**Background**

A builder of light conveyors and packing machines needs a single-phase AC gear motor to turn a belt pulley or sprocket. It runs indoors beside packed goods, for whole shifts, and is bolted by its front face to a machine plate. The machine supplies the fuse and the changeover switch.

**Goals**

- 110 to 145 r/min at full load, with at least 5 N m continuously.
- Start against 3 N m, in either direction as the switch selects.
- Carry 350 N across the output shaft, 10 mm from its end, and 130 N pushing inwards along it.
- A jammed belt must not burn out the motor.
- No lubricant may reach the goods, whichever way up the unit is mounted.
- A worn reduction can be exchanged without touching the wiring.

**Constraints**

- Supply 220 V, 50 Hz; ambient up to 40 °C; protection IP20.
- Machine plate: four M6 bolts on a 104 mm circle, at the corners of the frame, entering up to 18 mm; a 36 mm hole centred 18 mm to one side of the frame's centre.
- Existing pulleys need a 15 h7 shaft parallel to the body, ending 38 mm in front of the face, with a 5 × 5 × 25 mm key.
- The body stays within a nominal 90 mm square before paint, apart from screw heads and the lead entry, and within 235 mm behind the mounting face.
- Mass 5.5 kg at most.
- 30,000 a year, at a works cost of €45 or less.
- The maker builds small motors and gears. Its die-casting machines run one aluminium alloy, A380; castings in other metals are bought in.

The designer's answer:

**What has to turn, and what turns it**

The output needs 5 N m at about 125 r/min, which is 65 W. Two gear meshes, their bearings and the seals may lose 15%, and I want margin, so I aim for 90 W at the rotor. For the shaft I take 400 N across and 150 N along as design loads, a little above the brief.

A brushless motor would be smaller, but its electronics would take too much of €45. A shaded-pole motor is cheap but turns one way only. A capacitor-run induction motor reverses when the switch moves the neutral to the other side of the capacitor, and it needs no electronics.

With four poles the field turns at 1,500 r/min. I lay the rotor out for 1,260 r/min at 0.68 N m, so 10:1 gives 126 r/min. Two poles would need about 20:1 and a thicker yoke for the larger flux per pole.

**Ten to one with an 18 mm offset**

A single pair of gears would have its centres 18 mm apart, because the plate fixes that offset. At 10:1 the pinion's pitch diameter would be 2 × 18 / 11 = 3.3 mm, too thin for a motor pinion. So I use two meshes and a countershaft: 10:40 teeth, then 16:40.

The first mesh is the fast one, so it is helical, module 0.8 at 20°. Its 8 mm face gives an overlap of 8 × sin 20° / (π × 0.8) = 1.09, so the load passes smoothly from tooth to tooth. The second mesh is spur, module 1 and 12 mm wide, and adds no thrust. Centre distances of 21.28 and 28 mm put the countershaft almost directly below the motor axis. The first wheel then passes the case wall with about 0.65 mm to spare and the output wheel with about 0.55 mm, so the square is full.

The first pinion's root is only 7.15 mm across, which leaves no wall for a bore. It is cut into the rotor shaft, in 42CrMo4. Its tooth force is 0.68 / 0.00426 = 160 N, or 170 N with the separating force. At the end of the 7 mm neck, 15 mm away, that bends the shaft at 170 × 15 / 33.7 = 76 MPa. The second mesh carries 4 × 0.68 / 0.008 = 340 N. Both wheels and the countershaft are case-hardened 16MnCr5.

The output shaft is C45. Its highest bending stress is at the 11 mm neck behind the wheel. At the motor's estimated pull-out torque of 0.91 N m the rear bearing carries about 555 N, 14 mm away: 555 × 14 / 131 = 59 MPa.

**Gears that come off as a unit**

The rear gear bearings could sit in the motor's flange, but then the shafts would come loose whenever the gearhead was removed. Instead a bearing plate, located by two dowels and held by two M3 screws, closes the gear case. The gearhead comes off behind four M6 screws and the wiring stays put. These screws share the corner threads with the machine's bolts: they stop 19.1 mm from the mounting face, so an 18 mm bolt clears them.

Grease stays in behind lip seals on the output and rotor shafts, and a 1.5 mm O-ring squeezed to 1.2 mm at the motor joint.

The four structural castings hold about 1 kg of aluminium. In iron they would weigh about 2.7 kg and take the unit past 6 kg. So they are die-cast A380, which suits 30,000 a year. The process asks for draft, cored bosses and 0.5 mm of stock on the seats. Draft brings the gear case from 90 mm square at the motor joint to just under 88 mm at the mounting face.

**Seventy watts of heat**

The motor should draw about 160 W, so 70 W becomes heat. The barrel has about 0.03 m² of surface. Even if the other castings double that, still air at 10 W/m²K would leave it 70 / (0.06 × 10) = 117 K above the room. So there is a fan, moulded in PA6 with straight radial blades that work in both directions. A drawn steel cowl with open corners leads the air forward along the grooved barrel.

The stator is 83 mm across and 70 mm long. It has 24 slots, three per pole for each phase. Each holds 168 wires of 0.35 mm: 16 mm² of copper in about 40 mm² of slot, a fill of 0.40. Enamel, liner and wedge make that 25 of 32 mm², or nearly 0.8, about the most that can be inserted, so a trial winding must show whether the wire has to be thinner. Stator and rotor are stamped from 0.5 mm M400-50A and interlocked.

To be cast in-house, the rotor cage has to be A380, which conducts poorly. I answer with section: 18 bars of 31 mm² and end rings of 73 mm². The slip is still 16%, so about 17 W is lost in the rotor.

The housing is shrunk onto the stator with 0.1 mm of interference. At 140 °C its bore grows by 83 × 21e-6 × 120 = 0.21 mm, enough to drop over. Four M3 screws tie the end shield to the housing through notches in the stator's rim. They leave 5.3 mm of yoke where there would be 7.75 mm.

The helix thrust reverses with the motor and reaches 78 N at pull-out. A wave washer behind the rear rotor bearing presses with about 110 N, or 102 N in the widest gap, against 88 N with the rotor's weight, so the rotor does not shuttle.

Bearings, seals, keys, screws, washers, capacitor and thermal protector are bought. The protector lies on the coil ends, carries the current of both windings and opens at 120 °C. A self-resetting one would cost less, but after a jam the belt could restart without warning once the motor cools. So it is self-holding: a small heater across its contacts keeps it open until the supply is switched off. I allow it 5 mm of thickness, out of the 10 mm between the coil ends and the housing wall.

**Putting it together**

1. Line the slots; wind and wedge the main phase, add the phase paper, then wind and wedge the auxiliary. Connect, lace and varnish.
2. Shrink the housing on, lead the wires out and fit the grommet.
3. Slide in the rotor with its bearings. The pinion's 10.75 mm tip passes through the 12 mm bearing and seal. Add the seal, end shield, ties, fan and clip.
4. Build both gear shafts, put them into the case together, grease, and screw on the plate with its shims.
5. Stretch the O-ring onto the motor's nose, twist the gearhead over the helical pinion and tighten four screws. Fit cowl and earth screw, and connect the capacitor.

**Against the brief**

- Speed: 126 r/min calculated; to be tested.
- Torque: 0.68 × 10 × 0.85 = 5.8 N m; to be tested.
- Starting: 0.45 N m estimated at the rotor gives 3.8 N m, less than the running torque; to be tested.
- Both directions: met by the wiring.
- Shaft loads: met for strength: even tripled by the notch at the neck's step, the shaft's 59 MPa stays under the roughly 250 MPa that C45 bears in rotating bending. The inward load and gear thrust total 228 N and act about 14 mm beside the line of the two plate screws, so the plate levers on its far post: 228 × 49 / 35 = 320 N, or 32 MPa in each M3 screw, far below its tightening stress of some 300. The 8 mm rear bearing is the weak link: its life with 400 N on the shaft all the time is to be tested. At running torque it carries about 490 N, and catalogue ratings of 1.9 to 2.2 kN give 8,000 to 12,000 hours; the builder must say whether that is enough.
- Jammed belt: the self-holding protector is there; to be tested. The windings stay live while it holds, and it closes again once it has cooled with the supply off, so the supply must be off before anyone frees the belt.
- Lubricant: every way out is sealed; to be tested in all positions.
- Exchange of the reduction: partly met. The gearhead changes with four screws and no wiring, but the first pinion stays on the rotor shaft, so wear there calls for a new rotor. So each exchange gearhead comes with a rotor, its bearings fitted, and with rotor shims to pick from in steps of 0.1 mm, which makes the set dearer. The old rotor slides out at the rear once cowl, fan and end shield are off, and the leads stay connected. The shim behind the new one's rear bearing must be picked anew, or the wave washer may press too lightly to hold the rotor against the helix thrust; to be tried on a wired motor.
- Continuous duty at 40 °C: to be tested.
- IP20: met. The grille slots are 4 mm wide and the cowl's corner gaps about 7 mm, against a 12.5 mm probe.
- Machine plate and pulley: met. The 34 mm boss, 18 mm off centre, enters the 36 mm hole, the M6 threads lie on the 104 mm circle, and the 15 h7 shaft ends 38 mm in front with its 5 × 5 × 25 mm key.
- Size: met, nominally 90 mm square before paint, with nothing to spare, and 212 mm behind the face.
- Mass: about 4.6 kg by volume; to be weighed.
- Cost: not costed; parts and working times must be priced against the €45 before release. The motor without electronics, the single casting alloy and the standard bearings serve it.

Two more weak spots are mine. The yoke at the tie notches works at an estimated 1.5 T. And the housing wall is only about 1.8 mm under its grooves at the rear of the stator seat, where the tightest shrink fit stresses it to roughly 130 MPa; A380 yields at about 160. Its grip after long heat must be tested, and the grooves made shallower if it slackens. Nothing brakes the output either: it coasts when switched off, and the builder has yet to be asked whether that will do.

design.py (build123d, millimetres) builds the pieces and their assembly, and ends with product, the parts list, where each made piece names the folder of its shop programs. Its other words: bodies: what moves as one, the first standing still; joins: how the copies of a body hold; joints: a tree, each at 0 in the pose drawn; after: joints that move first; flexible: thin and springy; couples: gears, screws, belts and cables; order: each copy with the way it comes from, and how far; show: about six seconds of the product at work; stands: false if it is held, hung or bolted down; mounted: what a wall, door or bench holds; along: threaded on before the wire is fixed; beside: lies by the product; part_of: the larger machine; in_place: wound, tied or threaded where it sits; yearly: how many are made in a year; spec: the ratings, loads, sizes and flows of such a product; lead: screwed in along its way; harnesses: wires and cables with their ends, holds and runs, cut to length; fills: oil, gas, sand, potting or vacuum in a vessel, not drawn; tolerances: datums, sizes and fits that matter, by piece. Part 1 of 2:

FILE: design.py
"""Single-phase induction gear motor: 90 mm frame, 90 W, four poles, 10:1."""
from collections import namedtuple
from math import acos, atan, atan2, copysign, cos, degrees, pi, radians, sin, tan

from build123d import *

# A piece's z runs along the shafts toward the fan. Steps are (diameter, z at which the step ends).

FRAME, FRAME_R, BOLT_CIRCLE = 90, 7.5, 104
TAP_DRILL, CLEAR = {3: 2.5, 4: 3.3, 6: 5}, {3: 3.4, 4: 4.5, 6: 6.6}
STOCK, WALL, BLEND, EDGE = 0.5, 3, 0.8, 0.5  # on castings: machining stock, wall, fillet; chamfer of turned ends
DRAFT, CASE_DRAFT, BARREL_DRAFT = 2, 1, 0.5
TIGHT, PLAY = {12: 0.03, 15: 0.025, 83: 0.1}, 0.03  # on the diameter of press fits, and of spigots and pilots
LEAD_IN, SPIGOT_EDGE = 30, 0.3  # angle at the mouths of seats; chamfer of spigots
Bearing = namedtuple("Bearing", "bore ring outside width")
B698, B6002, B6201 = Bearing(8, 11.5, 19, 6), Bearing(15, 20.4, 32, 9), Bearing(12, 18.4, 32, 10)  # ISO 15, shielded
H7, K5 = 0.01, 0.005  # inner rings are pressed on k5 journals, outer rings slide into H7 seats
OUTPUT_SEAL_D, ROTOR_SEAL_D, SEAL_W = 24, 22, 5  # narrow lip seals for DIN 3760 seats
SHIM_BORE, SHIM_T, END_PLAY = 13, 0.5, 0.1  # DIN 988, picked at assembly to set each shaft's end play


def polar(r, angle):
    return r * cos(radians(angle)), r * sin(radians(angle))


class Gear(namedtuple("Gear", "module teeth shift helix width")):
    pitch = property(lambda g: g.module * g.teeth / 2 / cos(radians(g.helix)))
    tip = property(lambda g: g.pitch + g.module * (1 + g.shift))
    root = property(lambda g: g.tip - 2.25 * g.module)


# Gears: 40/10 x 40/16 = 10
PRESSURE_ANGLE, BACKLASH = 20, 0.06  # off each gear's teeth: a pair's centres may close by 0.15
PINION_1, WHEEL_1 = Gear(0.8, 10, 0.4, 20, 9), Gear(0.8, 40, -0.4, -20, 8)
PINION_2, WHEEL_2 = Gear(1, 16, 0.4, 0, 14), Gear(1, 40, -0.4, 0, 12)
WHEEL_1_Z, WHEEL_2_Z, HUB_L, HUB_WALL = 45, 28, 4, 5
OFFSET = 18
CENTRES_1, CENTRES_2 = PINION_1.pitch + WHEEL_1.pitch, PINION_2.pitch + WHEEL_2.pitch
OUTPUT_AT = (OFFSET, 0)
COUNTER_AT = polar(CENTRES_1, -degrees(acos((CENTRES_1**2 + OFFSET**2 - CENTRES_2**2) / (2 * CENTRES_1 * OFFSET))))

# Gear case, from the mounting face
CASE_L, CASE_FLOOR = 65, 4
BOSS_D, BOSS_H, BOSS_HOLE = 34, 6, 16
RELIEF_W, RELIEF_H, RELIEF_D, RELIEF_DEPTH = 60, 83, 82, 0.8
BOLTS = [polar(BOLT_CIRCLE / 2, 45 + 90 * k) for k in range(4)]
BOLT_THREAD, BOLT_SINK, REAR_SINK, BOLT_CORE_D, BOLT_CORE_L = 32, 9, 7, 4.6, 15  # depths
SPIGOT_D, SPIGOT_H, RECESS_DEPTH, ROOM_D, CORD = 83, 2, 3.2, 79.6, 1.5  # 83 H7/h7 with an O-ring
CASE_WALL, CORNER_D = 2.5, 86  # the corners are cored out behind the threads
POCKET_L, POCKET_W, POCKET_R, POCKET_ANGLE = 9, 5, 46.3, 10  # and beside them
POCKETS = [Rot(Z=45 + 90 * k + side) * Pos(POCKET_R, 0) for k in range(4) for side in (-POCKET_ANGLE, POCKET_ANGLE)]
POST_W, POST_R, POST_ANGLES = 7, 35, (50, 130, 230, 310)  # they carry the bearing plate
PLATE_SCREWS, DOWELS = [[polar(POST_R, a) for a in POST_ANGLES[k::2]] for k in (0, 1)]
DOWEL_D, DOWEL_L, DOWEL_DEPTH, DOWEL_DRILL, DOWEL_HOLE, POST_THREAD, POST_HOLE = 3, 10, 6, 2.8, 7, 7.5, 10
FRONT_SEAT_Z, REAR_SEAT_Z, OUTPUT_SEAL_Z = 13, 54, -3
OUTPUT_SEAT = [(B6002.outside + H7, FRONT_SEAT_Z - B6002.width), (OUTPUT_SEAL_D, OUTPUT_SEAL_Z), (BOSS_HOLE, -BOSS_H - 1)]
COUNTER_SEAT = [(B698.outside + H7, FRONT_SEAT_Z - B698.width - SHIM_T)]

# Bearing plate, from the face that lies on the posts
PLATE_Z, PLATE_D, PLATE_T, PLATE_BACK, PINION_HOLE, PLATE_SINK = 57.5, 79, 4, 5, 12, 6.72
PLATE_BOSS_Z = REAR_SEAT_Z - PLATE_Z
PLATE_SEAT = [(B698.outside + H7, PLATE_BOSS_Z + B698.width + END_PLAY + SHIM_T)]
DOWEL_SLIP, PULL_HOLES = 3.02, [polar(28, a) for a in POST_ANGLES[1::2]]  # it slides off its dowels by two M4 holes

# Gearhead shafts, from the mounting face: drive end 15 h7, keys to ISO 773
SHAFT_D, SHAFT_UNDER, SHAFT_OUT, KEY_ANGLE = 15, 0.01, 38, 190
CENTRE_D, CENTRE_DEPTH, CENTRE_SINK = 2.5, 6, 4
Key = namedtuple("Key", "shaft width length in_shaft in_hub z")
DRIVE_KEY, KEY_TIGHT = Key(SHAFT_D, 5, 25, 3, 2.3, -SHAFT_OUT), 0.02  # the ways in the shafts are P9
OPEN_WAY = DRIVE_KEY._replace(length=DRIVE_KEY.length + DRIVE_KEY.width, z=(DRIVE_KEY.length - DRIVE_KEY.width) / 2 - SHAFT_OUT)
KEY_1, KEY_2 = Key(12, 4, 10, 2.5, 1.8, 47.5), Key(15, 5, 14, 3, 2.3, 32)
KEY_LEAD = 2  # a wheel slides on a pilot until it is so far onto the key's flanks, and only then grips
SEAT_1, SEAT_2 = [[(key.shaft + TIGHT[key.shaft], key.z + (key.length - key.width) / 2 - KEY_LEAD), (key.shaft - PLAY, end)]
                  for key, end in ((KEY_1, REAR_SEAT_Z), (KEY_2, 43))]
PINION_2_Z = WHEEL_1_Z - HUB_L - PINION_2.width
TAIL = (B698.bore + K5, REAR_SEAT_Z + B698.width)
OUTPUT_STEPS = [(SHAFT_D - SHAFT_UNDER, FRONT_SEAT_Z - B6002.width), (B6002.bore + K5, FRONT_SEAT_Z), (19, WHEEL_2_Z - HUB_L),
                *SEAT_2, (11, REAR_SEAT_Z), TAIL]
COUNTER_START = FRONT_SEAT_Z - B698.width
COUNTER_STEPS = [(B698.bore + K5, FRONT_SEAT_Z), (11, PINION_2_Z), (2 * PINION_2.tip, WHEEL_1_Z - HUB_L), *SEAT_1, TAIL]

# Motor housing, from the flange face
FLANGE_T, BARREL_D, HOUSING_L, LOCK_WASHER_T = 7.5, 89.6, 105, 1.6
FLANGE_SCREW_L = 55  # it holds by 12 in the case, and the machine's bolts may enter 18 from the front
NOSE_D, DISH_D, DISH_Z = 79.3, 73, -1  # the O-ring is stretched onto the nose; its gland is 1.85 x 1.2
SPIGOT = [(SPIGOT_D - PLAY, -SPIGOT_H), (NOSE_D, -RECESS_DEPTH)]
SPIGOT_LIMITS = [PLAY - 0.035, PLAY]  # 83 h7, from the drawn size
GROOVE_W, GROOVE_DEPTH, GROOVE_PITCH, GROOVE_GROUPS, GROOVES = 1.7, 0.6, 6.3, 8, 4  # they widen with the draft
PAD_W, PAD_L, SPOT_Z, SPOT_D, SPOT_DEPTH = 57, 53, 19, 9, 0.2
PAD_CORES = [((25, 38.2, -STOCK), 4.2, 21), ((24.2, 40.2, PAD_L), 5, -26)]  # mouth, diameter and depth at each side
LEAD_Z, LEAD_HOLE, GROMMET_D, GROMMET_H, GROMMET_BORE = 10.5, 8.5, 12, 2, 4.7
EARTH_X, EARTH_Z, EARTH_THREAD, EARTH_HOLE, SERRATED_T = 19.3, 9.5, 8.8, 10, {3: 0.4, 4: 0.5}
EARTH_BOSS, EARTH_BOSS_Y = 8, 36.5  # under the earth screw
FRONT_BEARING_Z, ABUTMENT_D, SHAFT_HOLE, REGISTER_D = 8, 27, 16, 83.4
# The M3 tie screws lie at the stator's rim, where their notches leave 5.3 of its yoke (1.5 T)
TIE_R, TIE_L, TIE_BOSS, TIE_THREAD, TIE_HOLE = 39.7, 100, 6, 9.5, 11
TIES = [polar(TIE_R, 45 + 90 * k) for k in range(4)]

# Laid out for 220 V, 50 Hz and 5 uF: 0.68 N m at 1260 r/min and 0.74 A, 0.45 N m at start, 0.91 at pull-out.
# Stator and rotor, from the front of the stacks
STACK_Z, STACK_L, STATOR_D, STATOR_BORE, AIR_GAP = 28, 70, 83, 49, 0.3
SLOTS, POLES, SLOT_START, SLOT_AT, SLOT_R, SLOT_MOUTH = 24, 4, 25.3, 31, 2.8, 2
VOLTS, MAIN_AMPS, AUX_AMPS, LINE_AMPS, WIRE_D, CONDUCTORS = 220, 0.6, 0.5, 0.74, 0.35, 168  # conductors in each slot
SLOT_PITCH = 360 / SLOTS
LINER_T, WEDGE_T, CUFF = 0.2, 0.5, 2.5  # liner and wedge lap each other, and stand out of the stack, by the cuff
COIL_GAP, COIL_H, COIL_R, MAIN_RADII, AUX_RADII = 3, 12, 1.2, (30, 33.9), (25.9, 29.7)  # the phase paper fills the gap
COIL_MID, COIL_W = (MAIN_RADII[1] + AUX_RADII[0]) / 2, MAIN_RADII[1] - AUX_RADII[0]
TAPE_W, TAPE_T, STITCHES = 1.5, 0.3, 8  # the lacing passes under the coil ends at the teeth
PROTECTOR, PROTECTOR_STITCHES, BUNDLE_D, LEAD_STITCHES = (7, 16, 5), (210, 225), 4.8, (120, 135)  # angles of their own stitches
ROTOR_D, ROTOR_BORE = STATOR_BORE - 2 * AIR_GAP, 15
# The cage is sized for A380 (23% IACS), at twice the section that pure aluminium would need:
# bars of 31 mm2 and rings of 73 give 84 ohm, hot and referred to a phase
BARS, BAR_ENDS, BAR_MOUTH = 18, [(13.7, 0.75), (21.5, 2.1)], 1  # centre and radius of a bar's inner and outer end
RING_BORE, RING_D, RING_H = 25.6, 47.4, 7
FRONT_SEAT, ROTOR_SEAL_SEAT = [(B6201.outside + H7, FRONT_BEARING_Z)], [(ROTOR_SEAL_D, SEAL_W)]
STATOR_SEAT = [(REGISTER_D, STACK_Z + STACK_L), (STATOR_D, STACK_Z)]
STATOR_LEAD = (REGISTER_D - STATOR_D) / 2

# End shield, from its joint face
SHIELD_D, SHIELD_L, SHIELD_ROOM, SHIELD_HOLE, TIE_CORE_D = 87.9, 14, 75, 14, 4.4
SHIELD_SPIGOT = HOUSING_L - STACK_Z - STACK_L - 0.7  # it ends just short of the stator
REAR_BEARING_Z, WAVE_GAP = 4, 2
SHIELD_FLOOR = REAR_BEARING_Z + B6201.width + WAVE_GAP + SHIM_T
SHIELD_SEAT = [(B6201.outside + H7, SHIELD_FLOOR)]
SHIELD_HUB_Z = SHIELD_FLOOR + WALL
WAVE_BORE, WAVE_D, WAVE_T, WAVE_H = 25, 31.5, 0.5, 2.7  # free; in its gap it presses with 110 N, and the helix thrusts with 78 at pull-out
ROTOR_SHIM_BORE = 22  # DIN 988, picked at assembly to bring that gap within 0.05

# Fan and rotor shaft, from the flange face
FAN_Z, FAN_D, FAN_H, FAN_WALL, FAN_SEAT, BLADES = 126, 78, 15, 2, 8, 9
FAN_BORE, FAN_FLAT, FAN_HUB_D, FAN_TIGHT = 10, 4, 15, 0.1  # pushed on against rattle; the flat drives it and the clip keeps it
CLIP_GROOVE, CLIP_T, CLIP_Z = 8, 1, FAN_Z + FAN_H + 0.2  # DIN 6799
SUPPORT_D, SUPPORT_T = 18, 1.2  # DIN 988 S: the rear bearing's abutment, as the core must pass over the shaft's own step
ROTOR_START = WHEEL_1_Z - CASE_L
ROTOR_STEPS = [(2 * PINION_1.tip, ROTOR_START + PINION_1.width), (7, -1), (B6201.bore + K5, FRONT_BEARING_Z + B6201.width),
               (17, STACK_Z), (ROTOR_BORE + TIGHT[ROTOR_BORE], STACK_Z + STACK_L), (14.8, HOUSING_L + REAR_BEARING_Z - SUPPORT_T),
               (B6201.bore + K5, FAN_Z), (FAN_BORE, CLIP_Z + 3)]

# Fan cowl, from its rim
COWL_L, COWL_T, COWL_BEVEL, COWL_R, COWL_END_R, COWL_SCREW_Z = 42, 0.8, 18, 8, 2.5, 4
COWL_SCREWS = 3
VENT_W, VENTS = 4, [(22, 20, 28), (11, 10, 14)]  # rings of slots over the fan's eye: number, from and to radius

CAPACITOR, TAB_PITCH, TAB_L = (47, 34, 22), (24, 7), 6  # two 4.8 tabs at each pole


def turned(*points):
    """The solid of an outline of (radius, z) points."""
    with BuildPart() as body:
        with BuildSketch(Plane.XZ):
            Polygon(*points, align=None)
        revolve(axis=Axis.Z)
    return body.part


def stepped(start, steps, stock=0, draft=0):
    """A stepped shaft or bore; with stock and draft, the core that casts that bore."""
    lift = stock if start > steps[0][1] else -stock
    points = [(0, start + lift)]
    for d, end in steps:
        r = d / 2 - stock
        points += [(r, start + lift), (r - abs(end - start) * tan(radians(draft)), end + lift)]
        start = end
    return turned(*points, (0, start + lift))


def seat_line(start, steps, lead=EDGE):
    """The (radius, z) points of a stepped bore that has a lead-in at each mouth."""
    points = []
    for d, end in steps:
        points += [(round(d / 2 + lead, 3), start), (d / 2, start + copysign(lead / tan(radians(LEAD_IN)), end - start)), (d / 2, end)]
        start = end
    return list(dict.fromkeys(points))


def bored(start, steps, lead=EDGE):
    return turned((0, start), *seat_line(start, steps, lead), (0, steps[-1][1]))


def rims(part, z):
    """The edges that lie at one height, the longest last."""
    return part.edges().filter_by(Plane.XY).filter_by_position(Axis.Z, z - 0.01, z + 0.01).sort_by(SortBy.LENGTH)


def tooth_gaps(gear, z=0):
    """The involute gaps of a gear whose face starts at z, with a tooth on +x."""
    slope = tan(radians(PRESSURE_ANGLE))
    pressure = atan(slope / cos(radians(gear.helix)))
    base = gear.pitch * cos(pressure)
    half = (pi / 2 - 2 * gear.shift * slope) / gear.teeth + BACKLASH / 2 / gear.pitch - tan(pressure) + pressure
    radii = [gear.root + 0.4 * gear.module * k for k in range(7)]
    flank = [(r, degrees(half + tan(roll) - roll)) for r in radii for roll in [acos(min(1, base / r))]]
    left, right = [[polar(r, side * a) for r, a in flank] for side in (-1, 1)]
    with BuildSketch() as section:
        with BuildLine():
            Spline(left)
            Spline(right)
            for k in 0, -1:
                ThreePointArc(left[k], (radii[k], 0), right[k])
        make_face()
    twist = degrees(gear.width * tan(radians(gear.helix)) / gear.pitch)
    gap = twisted(section.face(), gear.width, twist) if twist else Solid.extrude(section.face(), (0, 0, gear.width))
    return [Pos(Z=z) * Rot(Z=(k + 0.5) * 360 / gear.teeth) * gap for k in range(gear.teeth)]


def twisted(face, length, angle):
    return Solid.extrude_linear_with_rotation(face, (0, 0, 0), (0, 0, length), angle)


def make_key(key, tight=0):
    """A round-ended key on its shaft's +x side; narrower by tight, its way."""
    with BuildPart() as bar:
        with BuildSketch(Plane.YZ.offset(key.shaft / 2 - key.in_shaft)), Locations((0, key.z)):
            SlotOverall(key.length, key.width - tight, rotation=90)
        extrude(amount=key.width)
    return bar.part


def blank(start, steps):
    """A turned blank with a lead-in at both ends and at each step."""
    with BuildPart() as shaft:
        add(stepped(start, steps))
        ends = [end for (d, end), (after, _) in zip(steps, steps[1:] + [(0, 0)]) if abs(d - after) > 2 * EDGE]
        chamfer([rims(shaft, z)[-1] for z in [start] + ends], EDGE)
    return shaft.part


def case_casting():
    step_z = CASE_L - RECESS_DEPTH + STOCK
    with BuildPart() as room:
        with BuildSketch(Plane.XY.offset(step_z)):
            Circle(ROOM_D / 2 - 0.05)
        extrude(amount=CASE_FLOOR - step_z, taper=CASE_DRAFT)
        with BuildSketch(Plane.XY.offset(PLATE_Z + STOCK)):
            with Locations([Rot(Z=a) * Pos(POST_R + POST_W / 2, 0) for a in POST_ANGLES]):
                SlotCenterToCenter(POST_W, POST_W)
        extrude(amount=-PLATE_Z, taper=-CASE_DRAFT, mode=Mode.SUBTRACT)
        with BuildSketch(Plane.XY.offset(FRONT_SEAT_Z)) as bosses:
            for at, bearing in (OUTPUT_AT, B6002), (COUNTER_AT, B698):
                with Locations(at):
                    Circle(bearing.outside / 2 + CASE_WALL)
            fillet(bosses.vertices(), WALL)
        extrude(amount=-FRONT_SEAT_Z, taper=-DRAFT, mode=Mode.SUBTRACT)
        fillet(rims(room, CASE_FLOOR), BLEND)
    with BuildPart() as case:
        with BuildSketch(Plane.XY.offset(CASE_L + STOCK)):
            RectangleRounded(FRAME, FRAME, FRAME_R)
        extrude(amount=-CASE_L - 2 * STOCK, taper=CASE_DRAFT)
        fillet(rims(case, -STOCK), BLEND + STOCK)
        with BuildSketch(Plane.XY.offset(-STOCK)) as relief:
            Rectangle(RELIEF_W, RELIEF_H)
            Circle(RELIEF_D / 2)
            fillet(relief.vertices(), 2)
        extrude(amount=STOCK + RELIEF_DEPTH, taper=10, mode=Mode.SUBTRACT)
        with BuildSketch(Plane.XY.offset(RELIEF_DEPTH)), Locations(OUTPUT_AT):
            Circle(BOSS_D / 2 + STOCK)
        extrude(amount=-BOSS_H - RELIEF_DEPTH, taper=DRAFT)
        add(room.part, mode=Mode.SUBTRACT)
        add(stepped(CASE_L, [(SPIGOT_D, CASE_L - RECESS_DEPTH)], STOCK, DRAFT), mode=Mode.SUBTRACT)
        for at, seat in (OUTPUT_AT, OUTPUT_SEAT), (COUNTER_AT, COUNTER_SEAT):
            with Locations(at):
                add(stepped(FRONT_SEAT_Z, seat, STOCK, DRAFT), mode=Mode.SUBTRACT)
        with BuildSketch(Plane.XY.offset(CASE_L + STOCK)) as corners:
            Rectangle(FRAME - 2 * CASE_WALL, FRAME - 2 * CASE_WALL)
            Circle(CORNER_D / 2, mode=Mode.SUBTRACT)
            fillet(corners.vertices(), WALL)
        extrude(amount=BOLT_THREAD - CASE_L - STOCK, taper=CASE_DRAFT, mode=Mode.SUBTRACT)
        with BuildSketch(Plane.XY.offset(BOLT_THREAD)), Locations(POCKETS):
            SlotOverall(POCKET_L, POCKET_W, rotation=90)
        extrude(amount=CASE_FLOOR - BOLT_THREAD, taper=CASE_DRAFT, mode=Mode.SUBTRACT)
        with BuildSketch(Plane.XY.offset(-STOCK)), Locations(BOLTS):
            Circle(BOLT_CORE_D / 2)
        extrude(amount=BOLT_CORE_L, taper=DRAFT, mode=Mode.SUBTRACT)
        with BuildSketch(Plane.XY.offset(BOLT_THREAD)), Locations(BOLTS):
            Circle(BOLT_CORE_D / 2)
        extrude(amount=-BOLT_CORE_L, taper=DRAFT, mode=Mode.SUBTRACT)
        with Locations(Plane.XY.offset(BOLT_THREAD)), Locations(BOLTS):
            add(turned((0, 0), (REAR_SINK / 2, 0), (0, -REAR_SINK / 2)), mode=Mode.SUBTRACT)
    return case.part


def make_gear_case():
    with BuildPart() as case:
        add(case_casting())
        split(bisect_by=Plane.XY.offset(CASE_L), keep=Keep.BOTTOM)
        chamfer(case.faces().sort_by(Axis.Z)[-1].outer_wire().edges(), EDGE)
        with BuildSketch():
            Rectangle(FRAME, FRAME)
            with Locations(OUTPUT_AT):
                Circle(BOSS_D / 2, mode=Mode.SUBTRACT)
        extrude(amount=-BOSS_H, mode=Mode.SUBTRACT)
        chamfer(rims(case, -BOSS_H)[-1], EDGE)
        add(stepped(CASE_L, [(SPIGOT_D, CASE_L - RECESS_DEPTH), (ROOM_D, PLATE_Z)]), mode=Mode.SUBTRACT)
        chamfer(rims(case, CASE_L)[-1], EDGE)  # mouth of the recess
        for at, seat in (OUTPUT_AT, OUTPUT_SEAT), (COUNTER_AT, COUNTER_SEAT):
            with Locations(at):
                add([stepped(FRONT_SEAT_Z, seat), bored(FRONT_SEAT_Z, seat[:2])], mode=Mode.SUBTRACT)
        with Locations(BOLTS):  # M6: the machine's bolts enter in front, the motor's from behind
            add(stepped(0, [(6, BOLT_THREAD)]), mode=Mode.SUBTRACT)
            add(turned((0, 0), (BOLT_SINK / 2, 0), (0, BOLT_SINK / 2)), mode=Mode.SUBTRACT)
        with Locations(Plane.XY.offset(PLATE_Z)):
            with Locations(PLATE_SCREWS):
                add(blind_hole(3, POST_THREAD, TAP_DRILL[3], POST_HOLE), mode=Mode.SUBTRACT)
            with Locations(DOWELS):
                add(blind_hole(DOWEL_D, DOWEL_DEPTH, DOWEL_DRILL, DOWEL_HOLE), mode=Mode.SUBTRACT)
    return case.part


def blind_hole(d, depth, drill, drill_depth):
    """A tapped or reamed hole down from z = 0, which ends in the drill's point."""
    return turned((0, 0), (d / 2, 0), (d / 2, -depth), (drill / 2, -depth), (drill / 2, -drill_depth), (0, -drill_depth - 0.3 * drill))


def plate_casting():
    with BuildPart() as plate:
        with BuildSketch():
            Circle(PLATE_D / 2)
        extrude(amount=PLATE_T, taper=DRAFT)
        with BuildSketch(), Locations(OUTPUT_AT, COUNTER_AT):
            Circle(B698.outside / 2 + WALL)
        extrude(amount=PLATE_BOSS_Z, taper=DRAFT)
        fillet(rims(plate, 0)[:2], BLEND)
        with BuildSketch(Plane.XY.offset(PLATE_T)), Locations(OUTPUT_AT, COUNTER_AT):
            Circle(B698.outside / 2 + WALL)
        extrude(amount=PLATE_BACK - PLATE_T, taper=30)
        for end in PLATE_BACK, PLATE_BOSS_Z:
            with BuildSketch():
                Circle(PINION_HOLE / 2)
            extrude(amount=end, taper=-DRAFT, mode=Mode.SUBTRACT)
        with Locations(OUTPUT_AT, COUNTER_AT):
            add(stepped(PLATE_BOSS_Z, PLATE_SEAT, STOCK, DRAFT), mode=Mode.SUBTRACT)
    return plate.part


def make_bearing_plate():
    with BuildPart() as plate:
        add(plate_casting())
        with Locations(OUTPUT_AT, COUNTER_AT):
            add(bored(PLATE_BOSS_Z, PLATE_SEAT), mode=Mode.SUBTRACT)
        with Locations(Plane.XY.offset(PLATE_T)):
            with Locations(PLATE_SCREWS):
                CounterSinkHole(CLEAR[3] / 2, PLATE_SINK / 2, counter_sink_angle=90)
            with Locations(DOWELS):
                Hole(DOWEL_SLIP / 2)
            with Locations(PULL_HOLES):
                Hole(4 / 2)
    return plate.part


def wheel_steps(gear, key):
    return [(key.shaft + 2 * HUB_WALL, 0), (2 * gear.tip, gear.width)]


def wheel(gear, key):
    with BuildPart() as body:
        add(blank(-HUB_L, wheel_steps(gear, key)))
        Hole(key.shaft / 2)
        chamfer([rims(body, z)[0] for z in (-HUB_L, gear.width)], EDGE)
        add(tooth_gaps(gear), mode=Mode.SUBTRACT)
        with BuildSketch(Plane.XY.offset(-HUB_L)):
            Rectangle(key.shaft / 2 + key.in_hub, key.width, align=(Align.MIN, Align.CENTER))
        extrude(amount=HUB_L + gear.width, mode=Mode.SUBTRACT)
    return body.part


def make_first_wheel():
    return wheel(WHEEL_1, KEY_1)


def make_output_wheel():
    return wheel(WHEEL_2, KEY_2)


def make_countershaft():
    with BuildPart() as shaft:
        add(blank(COUNTER_START, COUNTER_STEPS))
        add(tooth_gaps(PINION_2, PINION_2_Z), mode=Mode.SUBTRACT)
        add(make_key(KEY_1, KEY_TIGHT), mode=Mode.SUBTRACT)
    return shaft.part


def make_output_shaft():
    with BuildPart() as shaft:
        add(blank(-SHAFT_OUT, OUTPUT_STEPS))
        add(make_key(OPEN_WAY, KEY_TIGHT), mode=Mode.SUBTRACT)
        add(make_key(KEY_2, KEY_TIGHT), mode=Mode.SUBTRACT)
        with Locations(Plane.YX.offset(SHAFT_OUT)):
            add(turned((0, 0), (CENTRE_SINK / 2, 0), (CENTRE_D / 2, (CENTRE_D - CENTRE_SINK) / 2 / tan(pi / 6)),
                       (CENTRE_D / 2, -CENTRE_DEPTH), (0, -CENTRE_DEPTH - 0.3 * CENTRE_D)), mode=Mode.SUBTRACT)
    return shaft.part


def make_rotor_shaft():
    with BuildPart() as shaft:
        add(blank(ROTOR_START, ROTOR_STEPS))
        add(tooth_gaps(PINION_1, ROTOR_START), mode=Mode.SUBTRACT)
        with Locations((0, 0, CLIP_Z)):
            add(make_ring(CLIP_GROOVE, FAN_BORE, CLIP_T + 0.05), mode=Mode.SUBTRACT)
        with Locations((FAN_FLAT, 0, FAN_Z)):
            Box(FAN_BORE, FAN_BORE, 2 * FAN_H, align=(Align.MIN, Align.CENTER, Align.MIN), mode=Mode.SUBTRACT)
    return shaft.part


def housing_casting():
    lean = (HOUSING_L + 2 * STOCK) * tan(radians(BARREL_DRAFT))
    grooves = [(group + 0.5) * 360 / GROOVE_GROUPS + (k - (GROOVES - 1) / 2) * GROOVE_PITCH
               for group in range(GROOVE_GROUPS) for k in range(GROOVES)]
    with BuildPart() as room:
        with BuildSketch(Plane.XY.offset(HOUSING_L + STOCK)):
            Circle(REGISTER_D / 2 - 0.4)
        extrude(amount=STACK_Z - HOUSING_L, taper=BARREL_DRAFT)
        extrude(room.faces().sort_by(Axis.Z)[0], STACK_Z + STOCK - WALL, taper=CASE_DRAFT)
        with BuildSketch(Plane.XY.offset(FRONT_BEARING_Z + B6201.width)):
            Circle(B6201.outside / 2 + WALL)
        extrude(amount=-FRONT_BEARING_Z - B6201.width, taper=-DRAFT, mode=Mode.SUBTRACT)
        with BuildSketch(Plane.XY.offset(STACK_Z + STOCK)), PolarLocations(TIE_R, 4, 45):
            Circle(TIE_BOSS / 2)
        extrude(amount=-STACK_Z, taper=-CASE_DRAFT, mode=Mode.SUBTRACT)
        with BuildSketch(Plane.XY.offset(EARTH_Z + EARTH_BOSS / 2)), Locations((EARTH_X, EARTH_BOSS_Y)):
            Circle(EARTH_BOSS / 2)
        extrude(amount=-EARTH_Z - EARTH_BOSS / 2, taper=-DRAFT, mode=Mode.SUBTRACT)
        fillet(rims(room, WALL), BLEND)
    with BuildPart() as housing:
        for z, r, width in (-STOCK, BARREL_D / 2, GROOVE_W), (HOUSING_L + STOCK, BARREL_D / 2 - lean, GROOVE_W + lean):
            with BuildSketch(Plane.XY.offset(z)):
                Circle(r)
                with Locations([Rot(Z=a) * Pos(0, -r) for a in grooves]):
                    Trapezoid(width, GROOVE_DEPTH, 50, align=(Align.CENTER, Align.MIN), mode=Mode.SUBTRACT)
        loft(ruled=True)
        with BuildSketch(Plane.XY.offset(-STOCK)):
            RectangleRounded(FRAME, FRAME, FRAME_R)
        flange = extrude(amount=FLANGE_T + STOCK, taper=BARREL_DRAFT, mode=Mode.PRIVATE)
        add(flange.chamfer(EDGE, None, rims(flange, FLANGE_T)))
        with BuildSketch(Plane.XY.offset(-STOCK)):
            Rectangle(PAD_W, FRAME / 2, align=(Align.CENTER, Align.MIN))
        extrude(amount=PAD_L + STOCK, taper=BARREL_DRAFT)
        add(stepped(0, SPIGOT, -STOCK, DRAFT))
        add(stepped(-RECESS_DEPTH - STOCK, [(DISH_D, DISH_Z)], draft=LEAD_IN), mode=Mode.SUBTRACT)
        add(stepped(DISH_Z, ROTOR_SEAL_SEAT, STOCK, DRAFT), mode=Mode.SUBTRACT)
        add(room.part, mode=Mode.SUBTRACT)
        relief = (ABUTMENT_D + 2 * STOCK, FRONT_BEARING_Z - 1 - STOCK)
        add(stepped(FRONT_BEARING_Z + B6201.width, [*FRONT_SEAT, relief], STOCK, DRAFT), mode=Mode.SUBTRACT)
        for (x, y, z), d, depth in PAD_CORES:
            with BuildSketch(Plane.XY.offset(z)), Locations((x, y), (-x, y)):
                Circle(d / 2)
            extrude(amount=depth, taper=CASE_DRAFT, mode=Mode.SUBTRACT)
    return housing.part


def on_pad(x, z):
    """A place on the drafted top of the lead pad."""
    return Pos(x, FRAME / 2, -STOCK) * Rot(X=BARREL_DRAFT - 90) * Pos(0, -z - STOCK)


def make_motor_housing():
    with BuildPart() as housing:
        add(housing_casting())
        add(stepped(HOUSING_L, [(2 * FRAME, 0), *SPIGOT]), mode=Mode.INTERSECT)
        chamfer([rims(housing, z)[-1] for _, z in SPIGOT], SPIGOT_EDGE)
        add([bored(HOUSING_L, STATOR_SEAT, STATOR_LEAD), bored(FRONT_BEARING_Z + B6201.width, FRONT_SEAT), bored(DISH_Z, ROTOR_SEAL_SEAT)],
            mode=Mode.SUBTRACT)
        Hole(SHAFT_HOLE / 2)
        with Locations(BOLTS):
            Hole(CLEAR[6] / 2)
        with Locations(Plane.XY.offset(STACK_Z)), Locations(TIES):
            add(blind_hole(3, TIE_THREAD, TAP_DRILL[3], TIE_HOLE), mode=Mode.SUBTRACT)
        with Locations(on_pad(0, LEAD_Z)):
            Hole(LEAD_HOLE / 2, LEAD_HOLE)
        with Locations(on_pad(EARTH_X, EARTH_Z), on_pad(-EARTH_X, SPOT_Z)):
            Hole(SPOT_D / 2, SPOT_DEPTH)
        with Locations(on_pad(EARTH_X, EARTH_Z)):
            add(blind_hole(4, EARTH_THREAD, TAP_DRILL[4], EARTH_HOLE), mode=Mode.SUBTRACT)
    return housing.part


def shield_casting():
    hub = B6201.outside / 2 + WALL
    with BuildPart() as shield:
        for d, end in (SHIELD_D, SHIELD_L), (REGISTER_D, -SHIELD_SPIGOT - STOCK), (2 * hub, SHIELD_HUB_Z):
            with BuildSketch(Plane.XY.offset(-STOCK)):
                Circle(d / 2 + 1.5 * STOCK)
            extrude(amount=end + STOCK, taper=DRAFT)
        with BuildSketch(Plane.XY.offset(-SHIELD_SPIGOT - STOCK)):
            Circle(SHIELD_ROOM / 2)
        extrude(amount=SHIELD_SPIGOT + STOCK + SHIELD_L - WALL, taper=DRAFT, mode=Mode.SUBTRACT)
        with BuildSketch(Plane.XY.offset(SHIELD_L - WALL)):
            Circle(hub)
        extrude(amount=REAR_BEARING_Z + WALL - SHIELD_L, taper=DRAFT)
        fillet(rims(shield, SHIELD_L - WALL) + rims(shield, SHIELD_L)[:1] + rims(shield, SHIELD_HUB_Z), BLEND)
        add(stepped(REAR_BEARING_Z, [*SHIELD_SEAT, (SHIELD_HOLE + 2 * STOCK, SHIELD_HUB_Z + 1)], STOCK, DRAFT),
            mode=Mode.SUBTRACT)
        with BuildSketch(Plane.XY.offset(-SHIELD_SPIGOT - STOCK)), PolarLocations(TIE_R, 4, 45):  # gaps and channels for the tie screws
            Rectangle(2 * TIE_BOSS, TIE_BOSS)
        extrude(amount=SHIELD_SPIGOT, taper=DRAFT, mode=Mode.SUBTRACT)
        with BuildSketch(Plane.XY.offset(-STOCK)), PolarLocations(TIE_R - TIE_BOSS / 2, 4, 45):
            SlotCenterToCenter(TIE_BOSS, TIE_CORE_D)
        extrude(amount=SHIELD_L - WALL + 2 * STOCK, taper=DRAFT, mode=Mode.SUBTRACT)
    return shield.part


def cowl_screws(radius):
    return [Rot(Z=90 * k) * Pos(radius, 0, COWL_SCREW_Z) * Rot(Y=90) for k in range(COWL_SCREWS)]


def make_end_shield():
    with BuildPart() as shield:
        add(shield_casting())
        add(stepped(-SHIELD_SPIGOT, [(REGISTER_D - PLAY, 0), (SHIELD_D, SHIELD_HUB_Z)]), mode=Mode.INTERSECT)
        chamfer(rims(shield, -SHIELD_SPIGOT).filter_by(GeomType.CIRCLE).group_by(SortBy.RADIUS)[-1], SPIGOT_EDGE)
        add(bored(REAR_BEARING_Z, SHIELD_SEAT), mode=Mode.SUBTRACT)
        with Locations(TIES):
            Hole(CLEAR[3] / 2)
        with Locations(cowl_screws(SHIELD_D / 2)):
            Hole(4 / 2, SHIELD_L)
    return shield.part


def slot(start, inset):
    """A round-bottomed stator slot on +x, between parallel teeth."""
    r, lean = SLOT_R - inset, radians(SLOT_PITCH / 2)
    x, y, neck = SLOT_AT - r * sin(lean), r * cos(lean), r / cos(lean) - (SLOT_AT - start) * tan(lean)
    with BuildSketch() as section:
        with BuildLine():
            Polyline((x, y), (start, neck), (start, -neck), (x, -y))
            ThreePointArc((x, -y), (SLOT_AT + r, 0), (x, y))
        make_face()
    return section.sketch


def make_stator_core(stock=0):
    with BuildPart() as core:
        with BuildSketch():
            Circle((STATOR_D + TIGHT[STATOR_D]) / 2 + stock)
            Circle(STATOR_BORE / 2, mode=Mode.SUBTRACT)
            with PolarLocations(0, SLOTS, SLOT_PITCH / 2):
                add(slot(SLOT_START, 0), mode=Mode.SUBTRACT)
                Rectangle(SLOT_AT, SLOT_MOUTH, align=(Align.MIN, Align.CENTER), mode=Mode.SUBTRACT)
            with PolarLocations(TIE_R + TIE_BOSS / 2, 4, 45):
                SlotCenterToCenter(TIE_BOSS, CLEAR[3], mode=Mode.SUBTRACT)
        extrude(amount=STACK_L)
    return core.part


def make_slot_liner():
    with BuildPart() as liner:
        with BuildSketch(Plane.XY.offset(-CUFF)):
            add(slot(SLOT_START, 0))
            add(slot(SLOT_START, LINER_T), mode=Mode.SUBTRACT)
        extrude(amount=STACK_L + 2 * CUFF)
    return liner.part


def wedge_section():
    """A U that shuts the slot, with its legs inside the liner's."""
    with BuildSketch() as section:
        add(slot(SLOT_START, LINER_T))
        add(slot(SLOT_START + WEDGE_T, LINER_T + WEDGE_T), mode=Mode.SUBTRACT)
        split(bisect_by=Plane.YZ.offset(SLOT_START + CUFF), keep=Keep.BOTTOM)
    return section.sketch


def make_slot_wedge():
    with BuildPart() as wedge:
        with BuildSketch(Plane.XY.offset(-CUFF)):
            add(wedge_section())
        extrude(amount=STACK_L + 2 * CUFF)
    return wedge.part


def slots_of(phase):
    """Three slots under each pole."""
    return [k for k in range(SLOTS) if k // (SLOTS // POLES // 2) % 2 == phase]


def winding(phase, inner, outer):
    with BuildPart() as coils:
        with BuildSketch(Plane.XY.offset(-COIL_GAP)):
            with Locations([Rot(Z=(k + 0.5) * SLOT_PITCH) for k in slots_of(phase)]):
                add(slot(SLOT_START, LINER_T))
                add(wedge_section(), mode=Mode.SUBTRACT)
        extrude(amount=STACK_L + 2 * COIL_GAP)
        with BuildSketch(Plane.XZ), Locations(((inner + outer) / 2, STACK_L / 2)):  # past the cuffs it keeps to its side of the phase paper
            Rectangle(2 * COIL_W, STACK_L + 2 * CUFF)
            Rectangle(outer - inner, STACK_L + 2 * COIL_GAP)
        revolve(axis=Axis.Z, mode=Mode.INTERSECT)
        with BuildSketch(Plane.XZ), Locations(((inner + outer) / 2, STACK_L / 2)):
            with GridLocations(0, STACK_L + 2 * COIL_GAP + COIL_H, 1, 2):
                Rectangle(outer - inner, COIL_H)
        revolve(axis=Axis.Z)
        fillet(rims(coils, -COIL_GAP - COIL_H) + rims(coils, STACK_L + COIL_GAP + COIL_H), COIL_R)
    return coils.part


def make_main_winding():
    return winding(0, *MAIN_RADII)


def make_auxiliary_winding():
    return winding(1, *AUX_RADII)


def make_phase_paper():
    return make_ring(2 * AUX_RADII[1], 2 * MAIN_RADII[0], COIL_H)


def rotor_bars(outside):
    """Between parallel teeth. The slots are open to the air gap, so that no iron bridge shorts their flux."""
    with BuildSketch() as section:
        flank = [Vector(x, 0) + polar(r, 90 + 180 / BARS) for x, r in BAR_ENDS]
        with BuildLine():
            for end, (x, r), way in zip(flank, BAR_ENDS, (-1, 1)):
                ThreePointArc(end, (x + way * r, 0), (end.X, -end.Y))
            mirror(Line(*flank), Plane.XZ)
        make_face()
        with Locations((ROTOR_D / 2, 0)):
            Rectangle(2 * BAR_MOUTH, BAR_MOUTH)
    with BuildSketch() as bars:
        with PolarLocations(0, BARS):
            add(section.sketch)
        Circle(outside / 2, mode=Mode.INTERSECT)
    return [twisted(bar, STACK_L, SLOT_PITCH) for bar in bars.faces()]  # skewed by one stator slot


def make_rotor_core(stock=0):
    with BuildPart() as core:
        add(make_ring(ROTOR_BORE - 2 * stock, ROTOR_D + 2 * stock, STACK_L))
        add(rotor_bars(STATOR_BORE), mode=Mode.SUBTRACT)
    return core.part


def end_rings():
    lean = RING_H * tan(radians(2 * DRAFT))
    return [turned((RING_BORE / 2, z), (RING_D / 2, z), (RING_D / 2 - lean, end), (RING_BORE / 2 + lean, end))
            for z, end in ((0, -RING_H), (STACK_L, STACK_L + RING_H))]


def make_rotor_cage():
    with BuildPart() as cage:
        add(end_rings())
        add(rotor_bars(ROTOR_D))
    return cage.part


def make_fan():
    with BuildPart() as fan:
        for d, height in (FAN_D, FAN_WALL), (FAN_HUB_D, FAN_H):
            with BuildSketch():
                Circle(d / 2)
            extrude(amount=height, taper=1)
        with BuildSketch(), PolarLocations(FAN_D / 2 - 1, BLADES):  # radial, for either direction
            Rectangle((FAN_D - FAN_HUB_D) / 2, 0.8 * FAN_WALL, align=(Align.MAX, Align.CENTER))
        extrude(amount=FAN_H, taper=0.75)
        with BuildSketch(Plane.XY.offset(FAN_H - FAN_SEAT)) as bore:
            Circle((FAN_BORE - FAN_TIGHT) / 2)
            split(bisect_by=Plane.YZ.offset(FAN_FLAT - FAN_TIGHT / 2), keep=Keep.BOTTOM)
        extrude(amount=FAN_SEAT, mode=Mode.SUBTRACT)
        extrude(bore.sketch, FAN_SEAT - FAN_H, taper=-0.5, mode=Mode.SUBTRACT)
    return fan.part


def cowl_form(inset):
    """The solid within the cowl's outside, or, inset by its thickness, within its inside."""
    with BuildPart() as form:
        with BuildSketch() as outline:
            Rectangle(FRAME, FRAME)
            chamfer(outline.vertices(), COWL_BEVEL)
            fillet(outline.vertices(), COWL_R)
            if inset:
                offset(amount=-inset)
        extrude(amount=COWL_L - inset)
        fillet(rims(form, COWL_L - inset), COWL_END_R - inset)
    return form.part


def make_fan_cowl():
    with BuildPart() as cowl:
        add(cowl_form(0))
        add(cowl_form(COWL_T), mode=Mode.SUBTRACT)
        with BuildSketch(Plane.XY.offset(COWL_L)):
            for count, inner, outer in VENTS:
                with PolarLocations((inner + outer) / 2, count):
                    SlotCenterToCenter(outer - inner, VENT_W)
        extrude(amount=-COWL_T, mode=Mode.SUBTRACT)
        with Locations(cowl_screws(FRAME / 2)):
            Hole(CLEAR[4] / 2, 2 * COWL_T)
    return cowl.part


# Bought parts, in outline and with lock washers pressed flat
def make_ring(bore, outside, width):
    return turned((bore / 2, 0), (outside / 2, 0), (outside / 2, width), (bore / 2, width))


def make_bearing(size):
    return make_ring(size.bore, size.ring, size.width), make_ring(size.ring, size.outside, size.width)


def make_seal(shaft, outside):
    """The lip points to +z, toward the grease."""
    r, rim = shaft / 2, outside / 2
    return turned((r + 0.5, 0), (rim, 0), (rim, SEAL_W), (rim - 1.2, SEAL_W), (rim - 1.2, 1.5), (r + 1.6, 1.5),
                  (r + 1.6, SEAL_W - 0.5), (r + 0.5, SEAL_W - 0.5), (r - 0.2, SEAL_W - 1.5))


def make_o_ring():
    with BuildPart() as ring:
        Torus((NOSE_D + CORD) / 2, CORD / 2)
    return ring.part


def make_wave_washer():
    rise = (WAVE_H - WAVE_T) / 2
    edges = [Edge.make_spline([Vector(*polar(d / 2, a), rise * cos(radians(3 * a)) - WAVE_T / 2) for a in range(0, 360, 15)],
                              periodic=True) for d in (WAVE_BORE, WAVE_D)]
    return Solid.extrude(Face.make_surface_from_curves(*edges), (0, 0, WAVE_T))


def make_clip():
    with BuildPart() as clip:
        add(make_ring(CLIP_GROOVE, 16, CLIP_T))
        Box(16, 6.5, 2 * CLIP_T, align=(Align.MIN, Align.CENTER, Align.CENTER), mode=Mode.SUBTRACT)
    return clip.part


def make_drive_key():
    with BuildPart() as key:
        add(make_key(OPEN_WAY))
        split(bisect_by=Plane.XY.offset(DRIVE_KEY.z))
    return key.part


def make_pan_screw(d, length):
    head, height = {3: (5.6, 2.4), 4: (8, 3.1)}[d]
    with BuildPart() as screw:
        add(stepped(-length, [(d, 0), (head, height)]))
        fillet(rims(screw, height), 0.45 * d)
        for angle in 0, 90:
            with BuildSketch(Plane.XY.offset(height)):
                Rectangle(1.1 * d, d / 4, rotation=angle)
            extrude(amount=-d / 2, mode=Mode.SUBTRACT)
    return screw.part


def make_socket_screw(d, length, head, key):
    """head: its outline from the shank to the top's rim."""
    top = head[-1][1]
    with BuildPart() as screw:
        add(turned((0, -length), (d / 2, -length), *head, (0, top)))
        with BuildSketch(Plane.XY.offset(top)):
            RegularPolygon(key / 2, 6, major_radius=False)
        extrude(amount=-d / 2, mode=Mode.SUBTRACT)
    return screw.part


def make_grommet():
    with BuildPart() as grommet:
        add(stepped(-6, [(LEAD_HOLE + 2, -4.5), (LEAD_HOLE, 0), (GROMMET_D, GROMMET_H)]))
        fillet(rims(grommet, GROMMET_H), BLEND)
        Hole(GROMMET_BORE / 2)
    return grommet.part


def make_protector():
    with BuildPart() as protector:
        Box(*PROTECTOR, align=(Align.CENTER, Align.CENTER, Align.MAX))
        fillet(protector.edges().filter_by(Axis.Y), BLEND)
    return protector.part


def make_lacing(*held):
    """Tape stitched round a coil end whose face is z = 0; held: angle, width and height of what further stitches bind to that face."""
    with BuildPart() as lacing:
        with Locations((0, 0, (COIL_H - TAPE_W) / 2)):
            add(make_ring(2 * MAIN_RADII[1], 2 * (MAIN_RADII[1] + TAPE_T), TAPE_W))
        for angle, width, height in [(SLOT_PITCH + 360 * k / STITCHES, 0, 0) for k in range(STITCHES)] + list(held):
            with BuildSketch(Plane.XZ.rotated((0, 0, angle))):
                for grow, mode in (TAPE_T, Mode.ADD), (0, Mode.SUBTRACT):
                    with Locations((COIL_MID, COIL_H / 2)):
                        RectangleRounded(COIL_W + 2 * grow, COIL_H + 2 * grow, COIL_R + grow, mode=mode)
                    if width:
                        with Locations((COIL_MID, 0)):
                            RectangleRounded(width + 2 * grow, 2 * (height + grow), BLEND + grow, mode=mode)
            extrude(amount=TAPE_W / 2, both=True)
    return lacing.part


def make_front_lacing():
    return make_lacing(*[(a, BUNDLE_D, BUNDLE_D) for a in LEAD_STITCHES], *[(a, PROTECTOR[0], PROTECTOR[2]) for a in PROTECTOR_STITCHES])


def make_capacitor():
    length, width, height = CAPACITOR
    with BuildPart() as capacitor:
        Box(width, length, height, align=(Align.MIN, Align.CENTER, Align.MIN))
        fillet(capacitor.edges().filter_by(Axis.X), 2)
        with BuildSketch(), Locations((width, 0)):  # screw lug
            SlotOverall(22, 10)
            with Locations((6, 0)):
                Circle(CLEAR[4] / 2, mode=Mode.SUBTRACT)
        extrude(amount=2)
        with BuildSketch(Plane.YZ), Locations((0, height / 2)), GridLocations(*TAB_PITCH, 2, 2):
            Rectangle(4.8, 0.8)
        extrude(amount=-TAB_L)
    return capacitor.part


def meshed(gear, at, angle, mate, mate_at):
    """The angle of the mate at which its gaps take the gear's teeth."""
    line = degrees(atan2(mate_at[1] - at[1], mate_at[0] - at[0]))
    return line + 180 + (180 - (angle - line) * gear.teeth) / mate.teeth

# Places in the product
COUNTER_ANGLE = meshed(WHEEL_2, OUTPUT_AT, KEY_ANGLE, PINION_2, COUNTER_AT)
HEAD = Plane.YZ.location * Pos(0, FRAME / 2)
OUTPUT = HEAD * Pos(OUTPUT_AT) * Rot(Z=KEY_ANGLE)
COUNTER = HEAD * Pos(COUNTER_AT) * Rot(Z=COUNTER_ANGLE)
MOTOR = HEAD * Pos(Z=CASE_L)
ROTOR = MOTOR * Rot(Z=meshed(WHEEL_1, COUNTER_AT, COUNTER_ANGLE, PINION_1, (0, 0)))
STATOR, SHIELD = MOTOR * Pos(Z=STACK_Z), MOTOR * Pos(Z=HOUSING_L)
COIL_END, REAR_COIL_END = STATOR * Pos(Z=-COIL_GAP - COIL_H), STATOR * Pos(Z=STACK_L + COIL_GAP + COIL_H) * Rot(X=180)
GROMMET, PROTECTOR_AT = MOTOR * on_pad(0, LEAD_Z), COIL_END * Rot(Z=sum(PROTECTOR_STITCHES) / 2) * Pos(COIL_MID, 0)
EARTH = MOTOR * on_pad(EARTH_X, EARTH_Z) * Pos(Z=-SPOT_DEPTH)
CAPACITOR_AT = Pos(165, 130, 0)  # at the end of the leads

if __name__ == "__main__":
    small_seats = [COUNTER * Pos(Z=COUNTER_START), COUNTER * Pos(Z=REAR_SEAT_Z), OUTPUT * Pos(Z=REAR_SEAT_Z)]
    shim_seats = [COUNTER * Pos(Z=COUNTER_START - SHIM_T), COUNTER * Pos(Z=TAIL[1] + END_PLAY), OUTPUT * Pos(Z=TAIL[1] + END_PLAY)]
    rotor_seats = [MOTOR * Pos(Z=FRONT_BEARING_Z), SHIELD * Pos(Z=REAR_BEARING_Z)]
    slots = [STATOR * place for place in PolarLocations(0, SLOTS, SLOT_PITCH / 2)]
    small_inner, small_outer = make_bearing(B698)
    output_inner, output_outer = make_bearing(B6002)
    rotor_inner, rotor_outer = make_bearing(B6201)
    liner, wedge, paper = make_slot_liner(), make_slot_wedge(), make_phase_paper()
    shim, dowel = make_ring(SHIM_BORE, B698.outside, SHIM_T), stepped(0, [(DOWEL_D, DOWEL_L)])
    cowl_screw, tie_screw = make_pan_screw(4, 6), make_pan_screw(3, TIE_L)
    flange_screw = make_socket_screw(6, FLANGE_SCREW_L, [(3, 0), (5, 0), (5, 5.5), (4.5, 6)], 5)
    lock_washer, tie_washer = make_ring(6.1, 9.9, LOCK_WASHER_T), make_ring(3.2, 6, SERRATED_T[3])
    plate_screw = make_socket_screw(3, 10, [(1.5, 1.5 - PLATE_SINK / 2), (PLATE_SINK / 2, 0)], 2)
    assembly = Compound(children=[
        HEAD * make_gear_case(),  # Gear case-1
        HEAD * Pos(Z=PLATE_Z) * make_bearing_plate(),  # Bearing plate-1
        *[HEAD * Pos(*at, PLATE_Z - DOWEL_DEPTH) * dowel for at in DOWELS],  # Dowel
        *[HEAD * Pos(*at, PLATE_Z + PLATE_T) * plate_screw for at in PLATE_SCREWS],  # Plate screw
        OUTPUT * make_output_shaft(),  # Output shaft-1
        OUTPUT * make_drive_key(),  # Drive key-1
        OUTPUT * make_key(KEY_2),  # Output wheel key-1
        OUTPUT * Pos(Z=WHEEL_2_Z) * make_output_wheel(),  # Output wheel-1
        OUTPUT * Pos(Z=OUTPUT_SEAL_Z) * make_seal(SHAFT_D, OUTPUT_SEAL_D),  # Output seal-1
        OUTPUT * Pos(Z=FRONT_SEAT_Z - B6002.width) * output_inner,  # Output bearing inner-1
        OUTPUT * Pos(Z=FRONT_SEAT_Z - B6002.width) * output_outer,  # Output bearing outer-1
        COUNTER * make_countershaft(),  # Countershaft-1
        COUNTER * make_key(KEY_1),  # First wheel key-1
        COUNTER * Pos(Z=WHEEL_1_Z) * make_first_wheel(),  # First wheel-1
        *[seat * small_inner for seat in small_seats],  # Small bearing inner
        *[seat * small_outer for seat in small_seats],  # Small bearing outer
        *[seat * shim for seat in shim_seats],  # Shim
        MOTOR * Pos(Z=-(SPIGOT_H + RECESS_DEPTH) / 2) * make_o_ring(),  # O-ring-1
        MOTOR * make_motor_housing(),  # Motor housing-1
        *[MOTOR * Pos(*at, FLANGE_T) * lock_washer for at in BOLTS],  # Lock washer
        *[MOTOR * Pos(*at, FLANGE_T + LOCK_WASHER_T) * flange_screw for at in BOLTS],  # Flange screw
        GROMMET * make_grommet(),  # Grommet-1
        EARTH * make_ring(4.3, 8, SERRATED_T[4]),  # Earth washer-1
        EARTH * Pos(Z=SERRATED_T[4]) * make_pan_screw(4, 8),  # Earth screw-1
        MOTOR * Pos(Z=SEAL_W) * Rot(X=180) * make_seal(B6201.bore, ROTOR_SEAL_D),  # Rotor seal-1
        STATOR * make_stator_core(),  # Stator core-1
        *[place * liner for place in slots],  # Slot liner
        *[place * wedge for place in slots],  # Slot wedge
        STATOR * make_main_winding(),  # Main winding-1
        STATOR * make_auxiliary_winding(),  # Auxiliary winding-1
        *[place * paper for place in (COIL_END, REAR_COIL_END)],  # Phase paper
        PROTECTOR_AT * make_protector(),  # Thermal protector-1
        COIL_END * make_front_lacing(),  # Front lacing-1
        REAR_COIL_END * make_lacing(),  # Rear lacing-1
        ROTOR * make_rotor_shaft(),  # Rotor shaft-1
        ROTOR * Pos(Z=STACK_Z) * make_rotor_core(),  # Rotor core-1
        ROTOR * Pos(Z=STACK_Z) * make_rotor_cage(),  # Rotor cage-1
        *[seat * rotor_inner for seat in rotor_seats],  # Rotor bearing inner
        *[seat * rotor_outer for seat in rotor_seats],  # Rotor bearing outer
        SHIELD * Pos(Z=REAR_BEARING_Z - SUPPORT_T) * make_ring(B6201.bore + PLAY, SUPPORT_D, SUPPORT_T),  # Support ring-1
        SHIELD * Pos(Z=SHIELD_FLOOR - SHIM_T - WAVE_GAP / 2) * make_wave_washer(),  # Wave washer-1
        SHIELD * Pos(Z=SHIELD_FLOOR - SHIM_T) * make_ring(ROTOR_SHIM_BORE, B6201.outside, SHIM_T),  # Rotor shim-1
        SHIELD * make_end_shield(),  # End shield-1
        *[SHIELD * Pos(*at, SHIELD_L) * tie_washer for at in TIES],  # Tie washer
        *[SHIELD * Pos(*at, SHIELD_L + SERRATED_T[3]) * tie_screw for at in TIES],  # Tie screw
        ROTOR * Pos(Z=FAN_Z) * make_fan(),  # Fan-1
        ROTOR * Pos(Z=CLIP_Z) * make_clip(),  # Fan clip-1
        SHIELD * make_fan_cowl(),  # Fan cowl-1
        *[SHIELD * place * cowl_screw for place in cowl_screws(FRAME / 2)],  # Cowl screw
        CAPACITOR_AT * make_capacitor(),  # Capacitor-1
    ])


def copies(name, count):
    return [f"{name}-{k + 1}" for k in range(count)]


def point(place, *at):
    return list((place * Pos(*at)).position)


def put(names, way, travel):
    return {"put": [names] if isinstance(names, str) else names, "from": way, "travel": travel}


def rings(name, k):
    return [f"{name} bearing inner-{k}", f"{name} bearing outer-{k}"]


def side(place):
    return list(place.x_axis.direction)


def coil_lead(name, radii, angle, way):
    """Where a lead, whose soldered and sleeved joint is tucked into a coil end, leaves it, nearly along the rim."""
    place = COIL_END * Rot(Z=angle) * Pos(sum(radii) / 2, 0) * Rot(Z=90 * way) * Rot(Y=35)
    return {"on": f"{name} winding-1", "by": "solder", "at": list(place.position), "out": side(place), "after": "Thermal protector-1"}


def protector_lead(way):
    place = PROTECTOR_AT * Rot(Z=90 * way) * Pos(PROTECTOR[1] / 2, 0, -PROTECTOR[2] / 2)
    return {"on": "Thermal protector-1", "by": "lead", "at": list(place.position), "out": side(place)}


def lead_stitch(angle):
    place = COIL_END * Rot(Z=angle) * Pos(COIL_MID, 0, -BUNDLE_D / 2) * Rot(Z=-90)
    return {"by": "Front lacing-1", "at": list(place.position), "along": side(place), "after": "Front lacing-1"}


def tab(pole, row):
    at = point(CAPACITOR_AT, -TAB_L, pole * TAB_PITCH[0] / 2, (CAPACITOR[2] + row * TAB_PITCH[1]) / 2)
    return {"on": "Capacitor-1", "by": "spade 4.8, fully insulated", "at": at, "out": FRONT, "row": [0, 1, 0],
            "fitted_in_place": True, "after": "Capacitor-1"}


FRONT, REAR, UP, PAINT = [-1, 0, 0], [1, 0, 0], [0, 0, 1], "#77756e paint"
TIP = point(OUTPUT, 0, 0, 10 - SHAFT_OUT)

product = {
    "name": "AC induction gear motor, 90 mm frame, 90 W, 10:1",
    "yearly": 30000,
    "pieces": {
        "Gear case": {"folder": "gear_case", "material": "aluminium A380", "finish": PAINT},
        "Bearing plate": {"folder": "bearing_plate", "material": "aluminium A380"},
        "Motor housing": {"folder": "motor_housing", "material": "aluminium A380", "finish": PAINT},
        "End shield": {"folder": "end_shield", "material": "aluminium A380", "finish": PAINT},
        "Fan cowl": {"folder": "fan_cowl", "material": "steel DC01", "finish": PAINT},
        "Fan": {"folder": "fan", "material": "PA6", "finish": "black plastic"},
        "Output shaft": {"folder": "output_shaft", "material": "steel C45"},
        "Countershaft": {"folder": "countershaft", "material": "case-hardening steel 16MnCr5"},
        "First wheel": {"folder": "first_wheel", "material": "case-hardening steel 16MnCr5"},
        "Output wheel": {"folder": "output_wheel", "material": "case-hardening steel 16MnCr5"},
        "Rotor shaft": {"folder": "rotor_shaft", "material": "alloy steel 42CrMo4"},
        "Rotor core": {"folder": "rotor_core", "material": "electrical steel M400-50A"},
        "Rotor cage": {"folder": "rotor_cage", "material": "aluminium A380"},
        "Stator core": {"folder": "stator_core", "material": "electrical steel M400-50A"},
        "Slot liner": {"folder": "slot_liner", "material": "polyester film", "finish": "white plastic"},
        "Slot wedge": {"folder": "slot_wedge", "material": "PET", "finish": "white plastic", "flexible": True},
        "Main winding": {"folder": "main_winding", "material": "copper winding"},
        "Auxiliary winding": {"folder": "auxiliary_winding", "material": "copper winding"},
        "Phase paper": {"folder": "phase_paper", "material": "polyester film", "finish": "white plastic", "flexible": True},
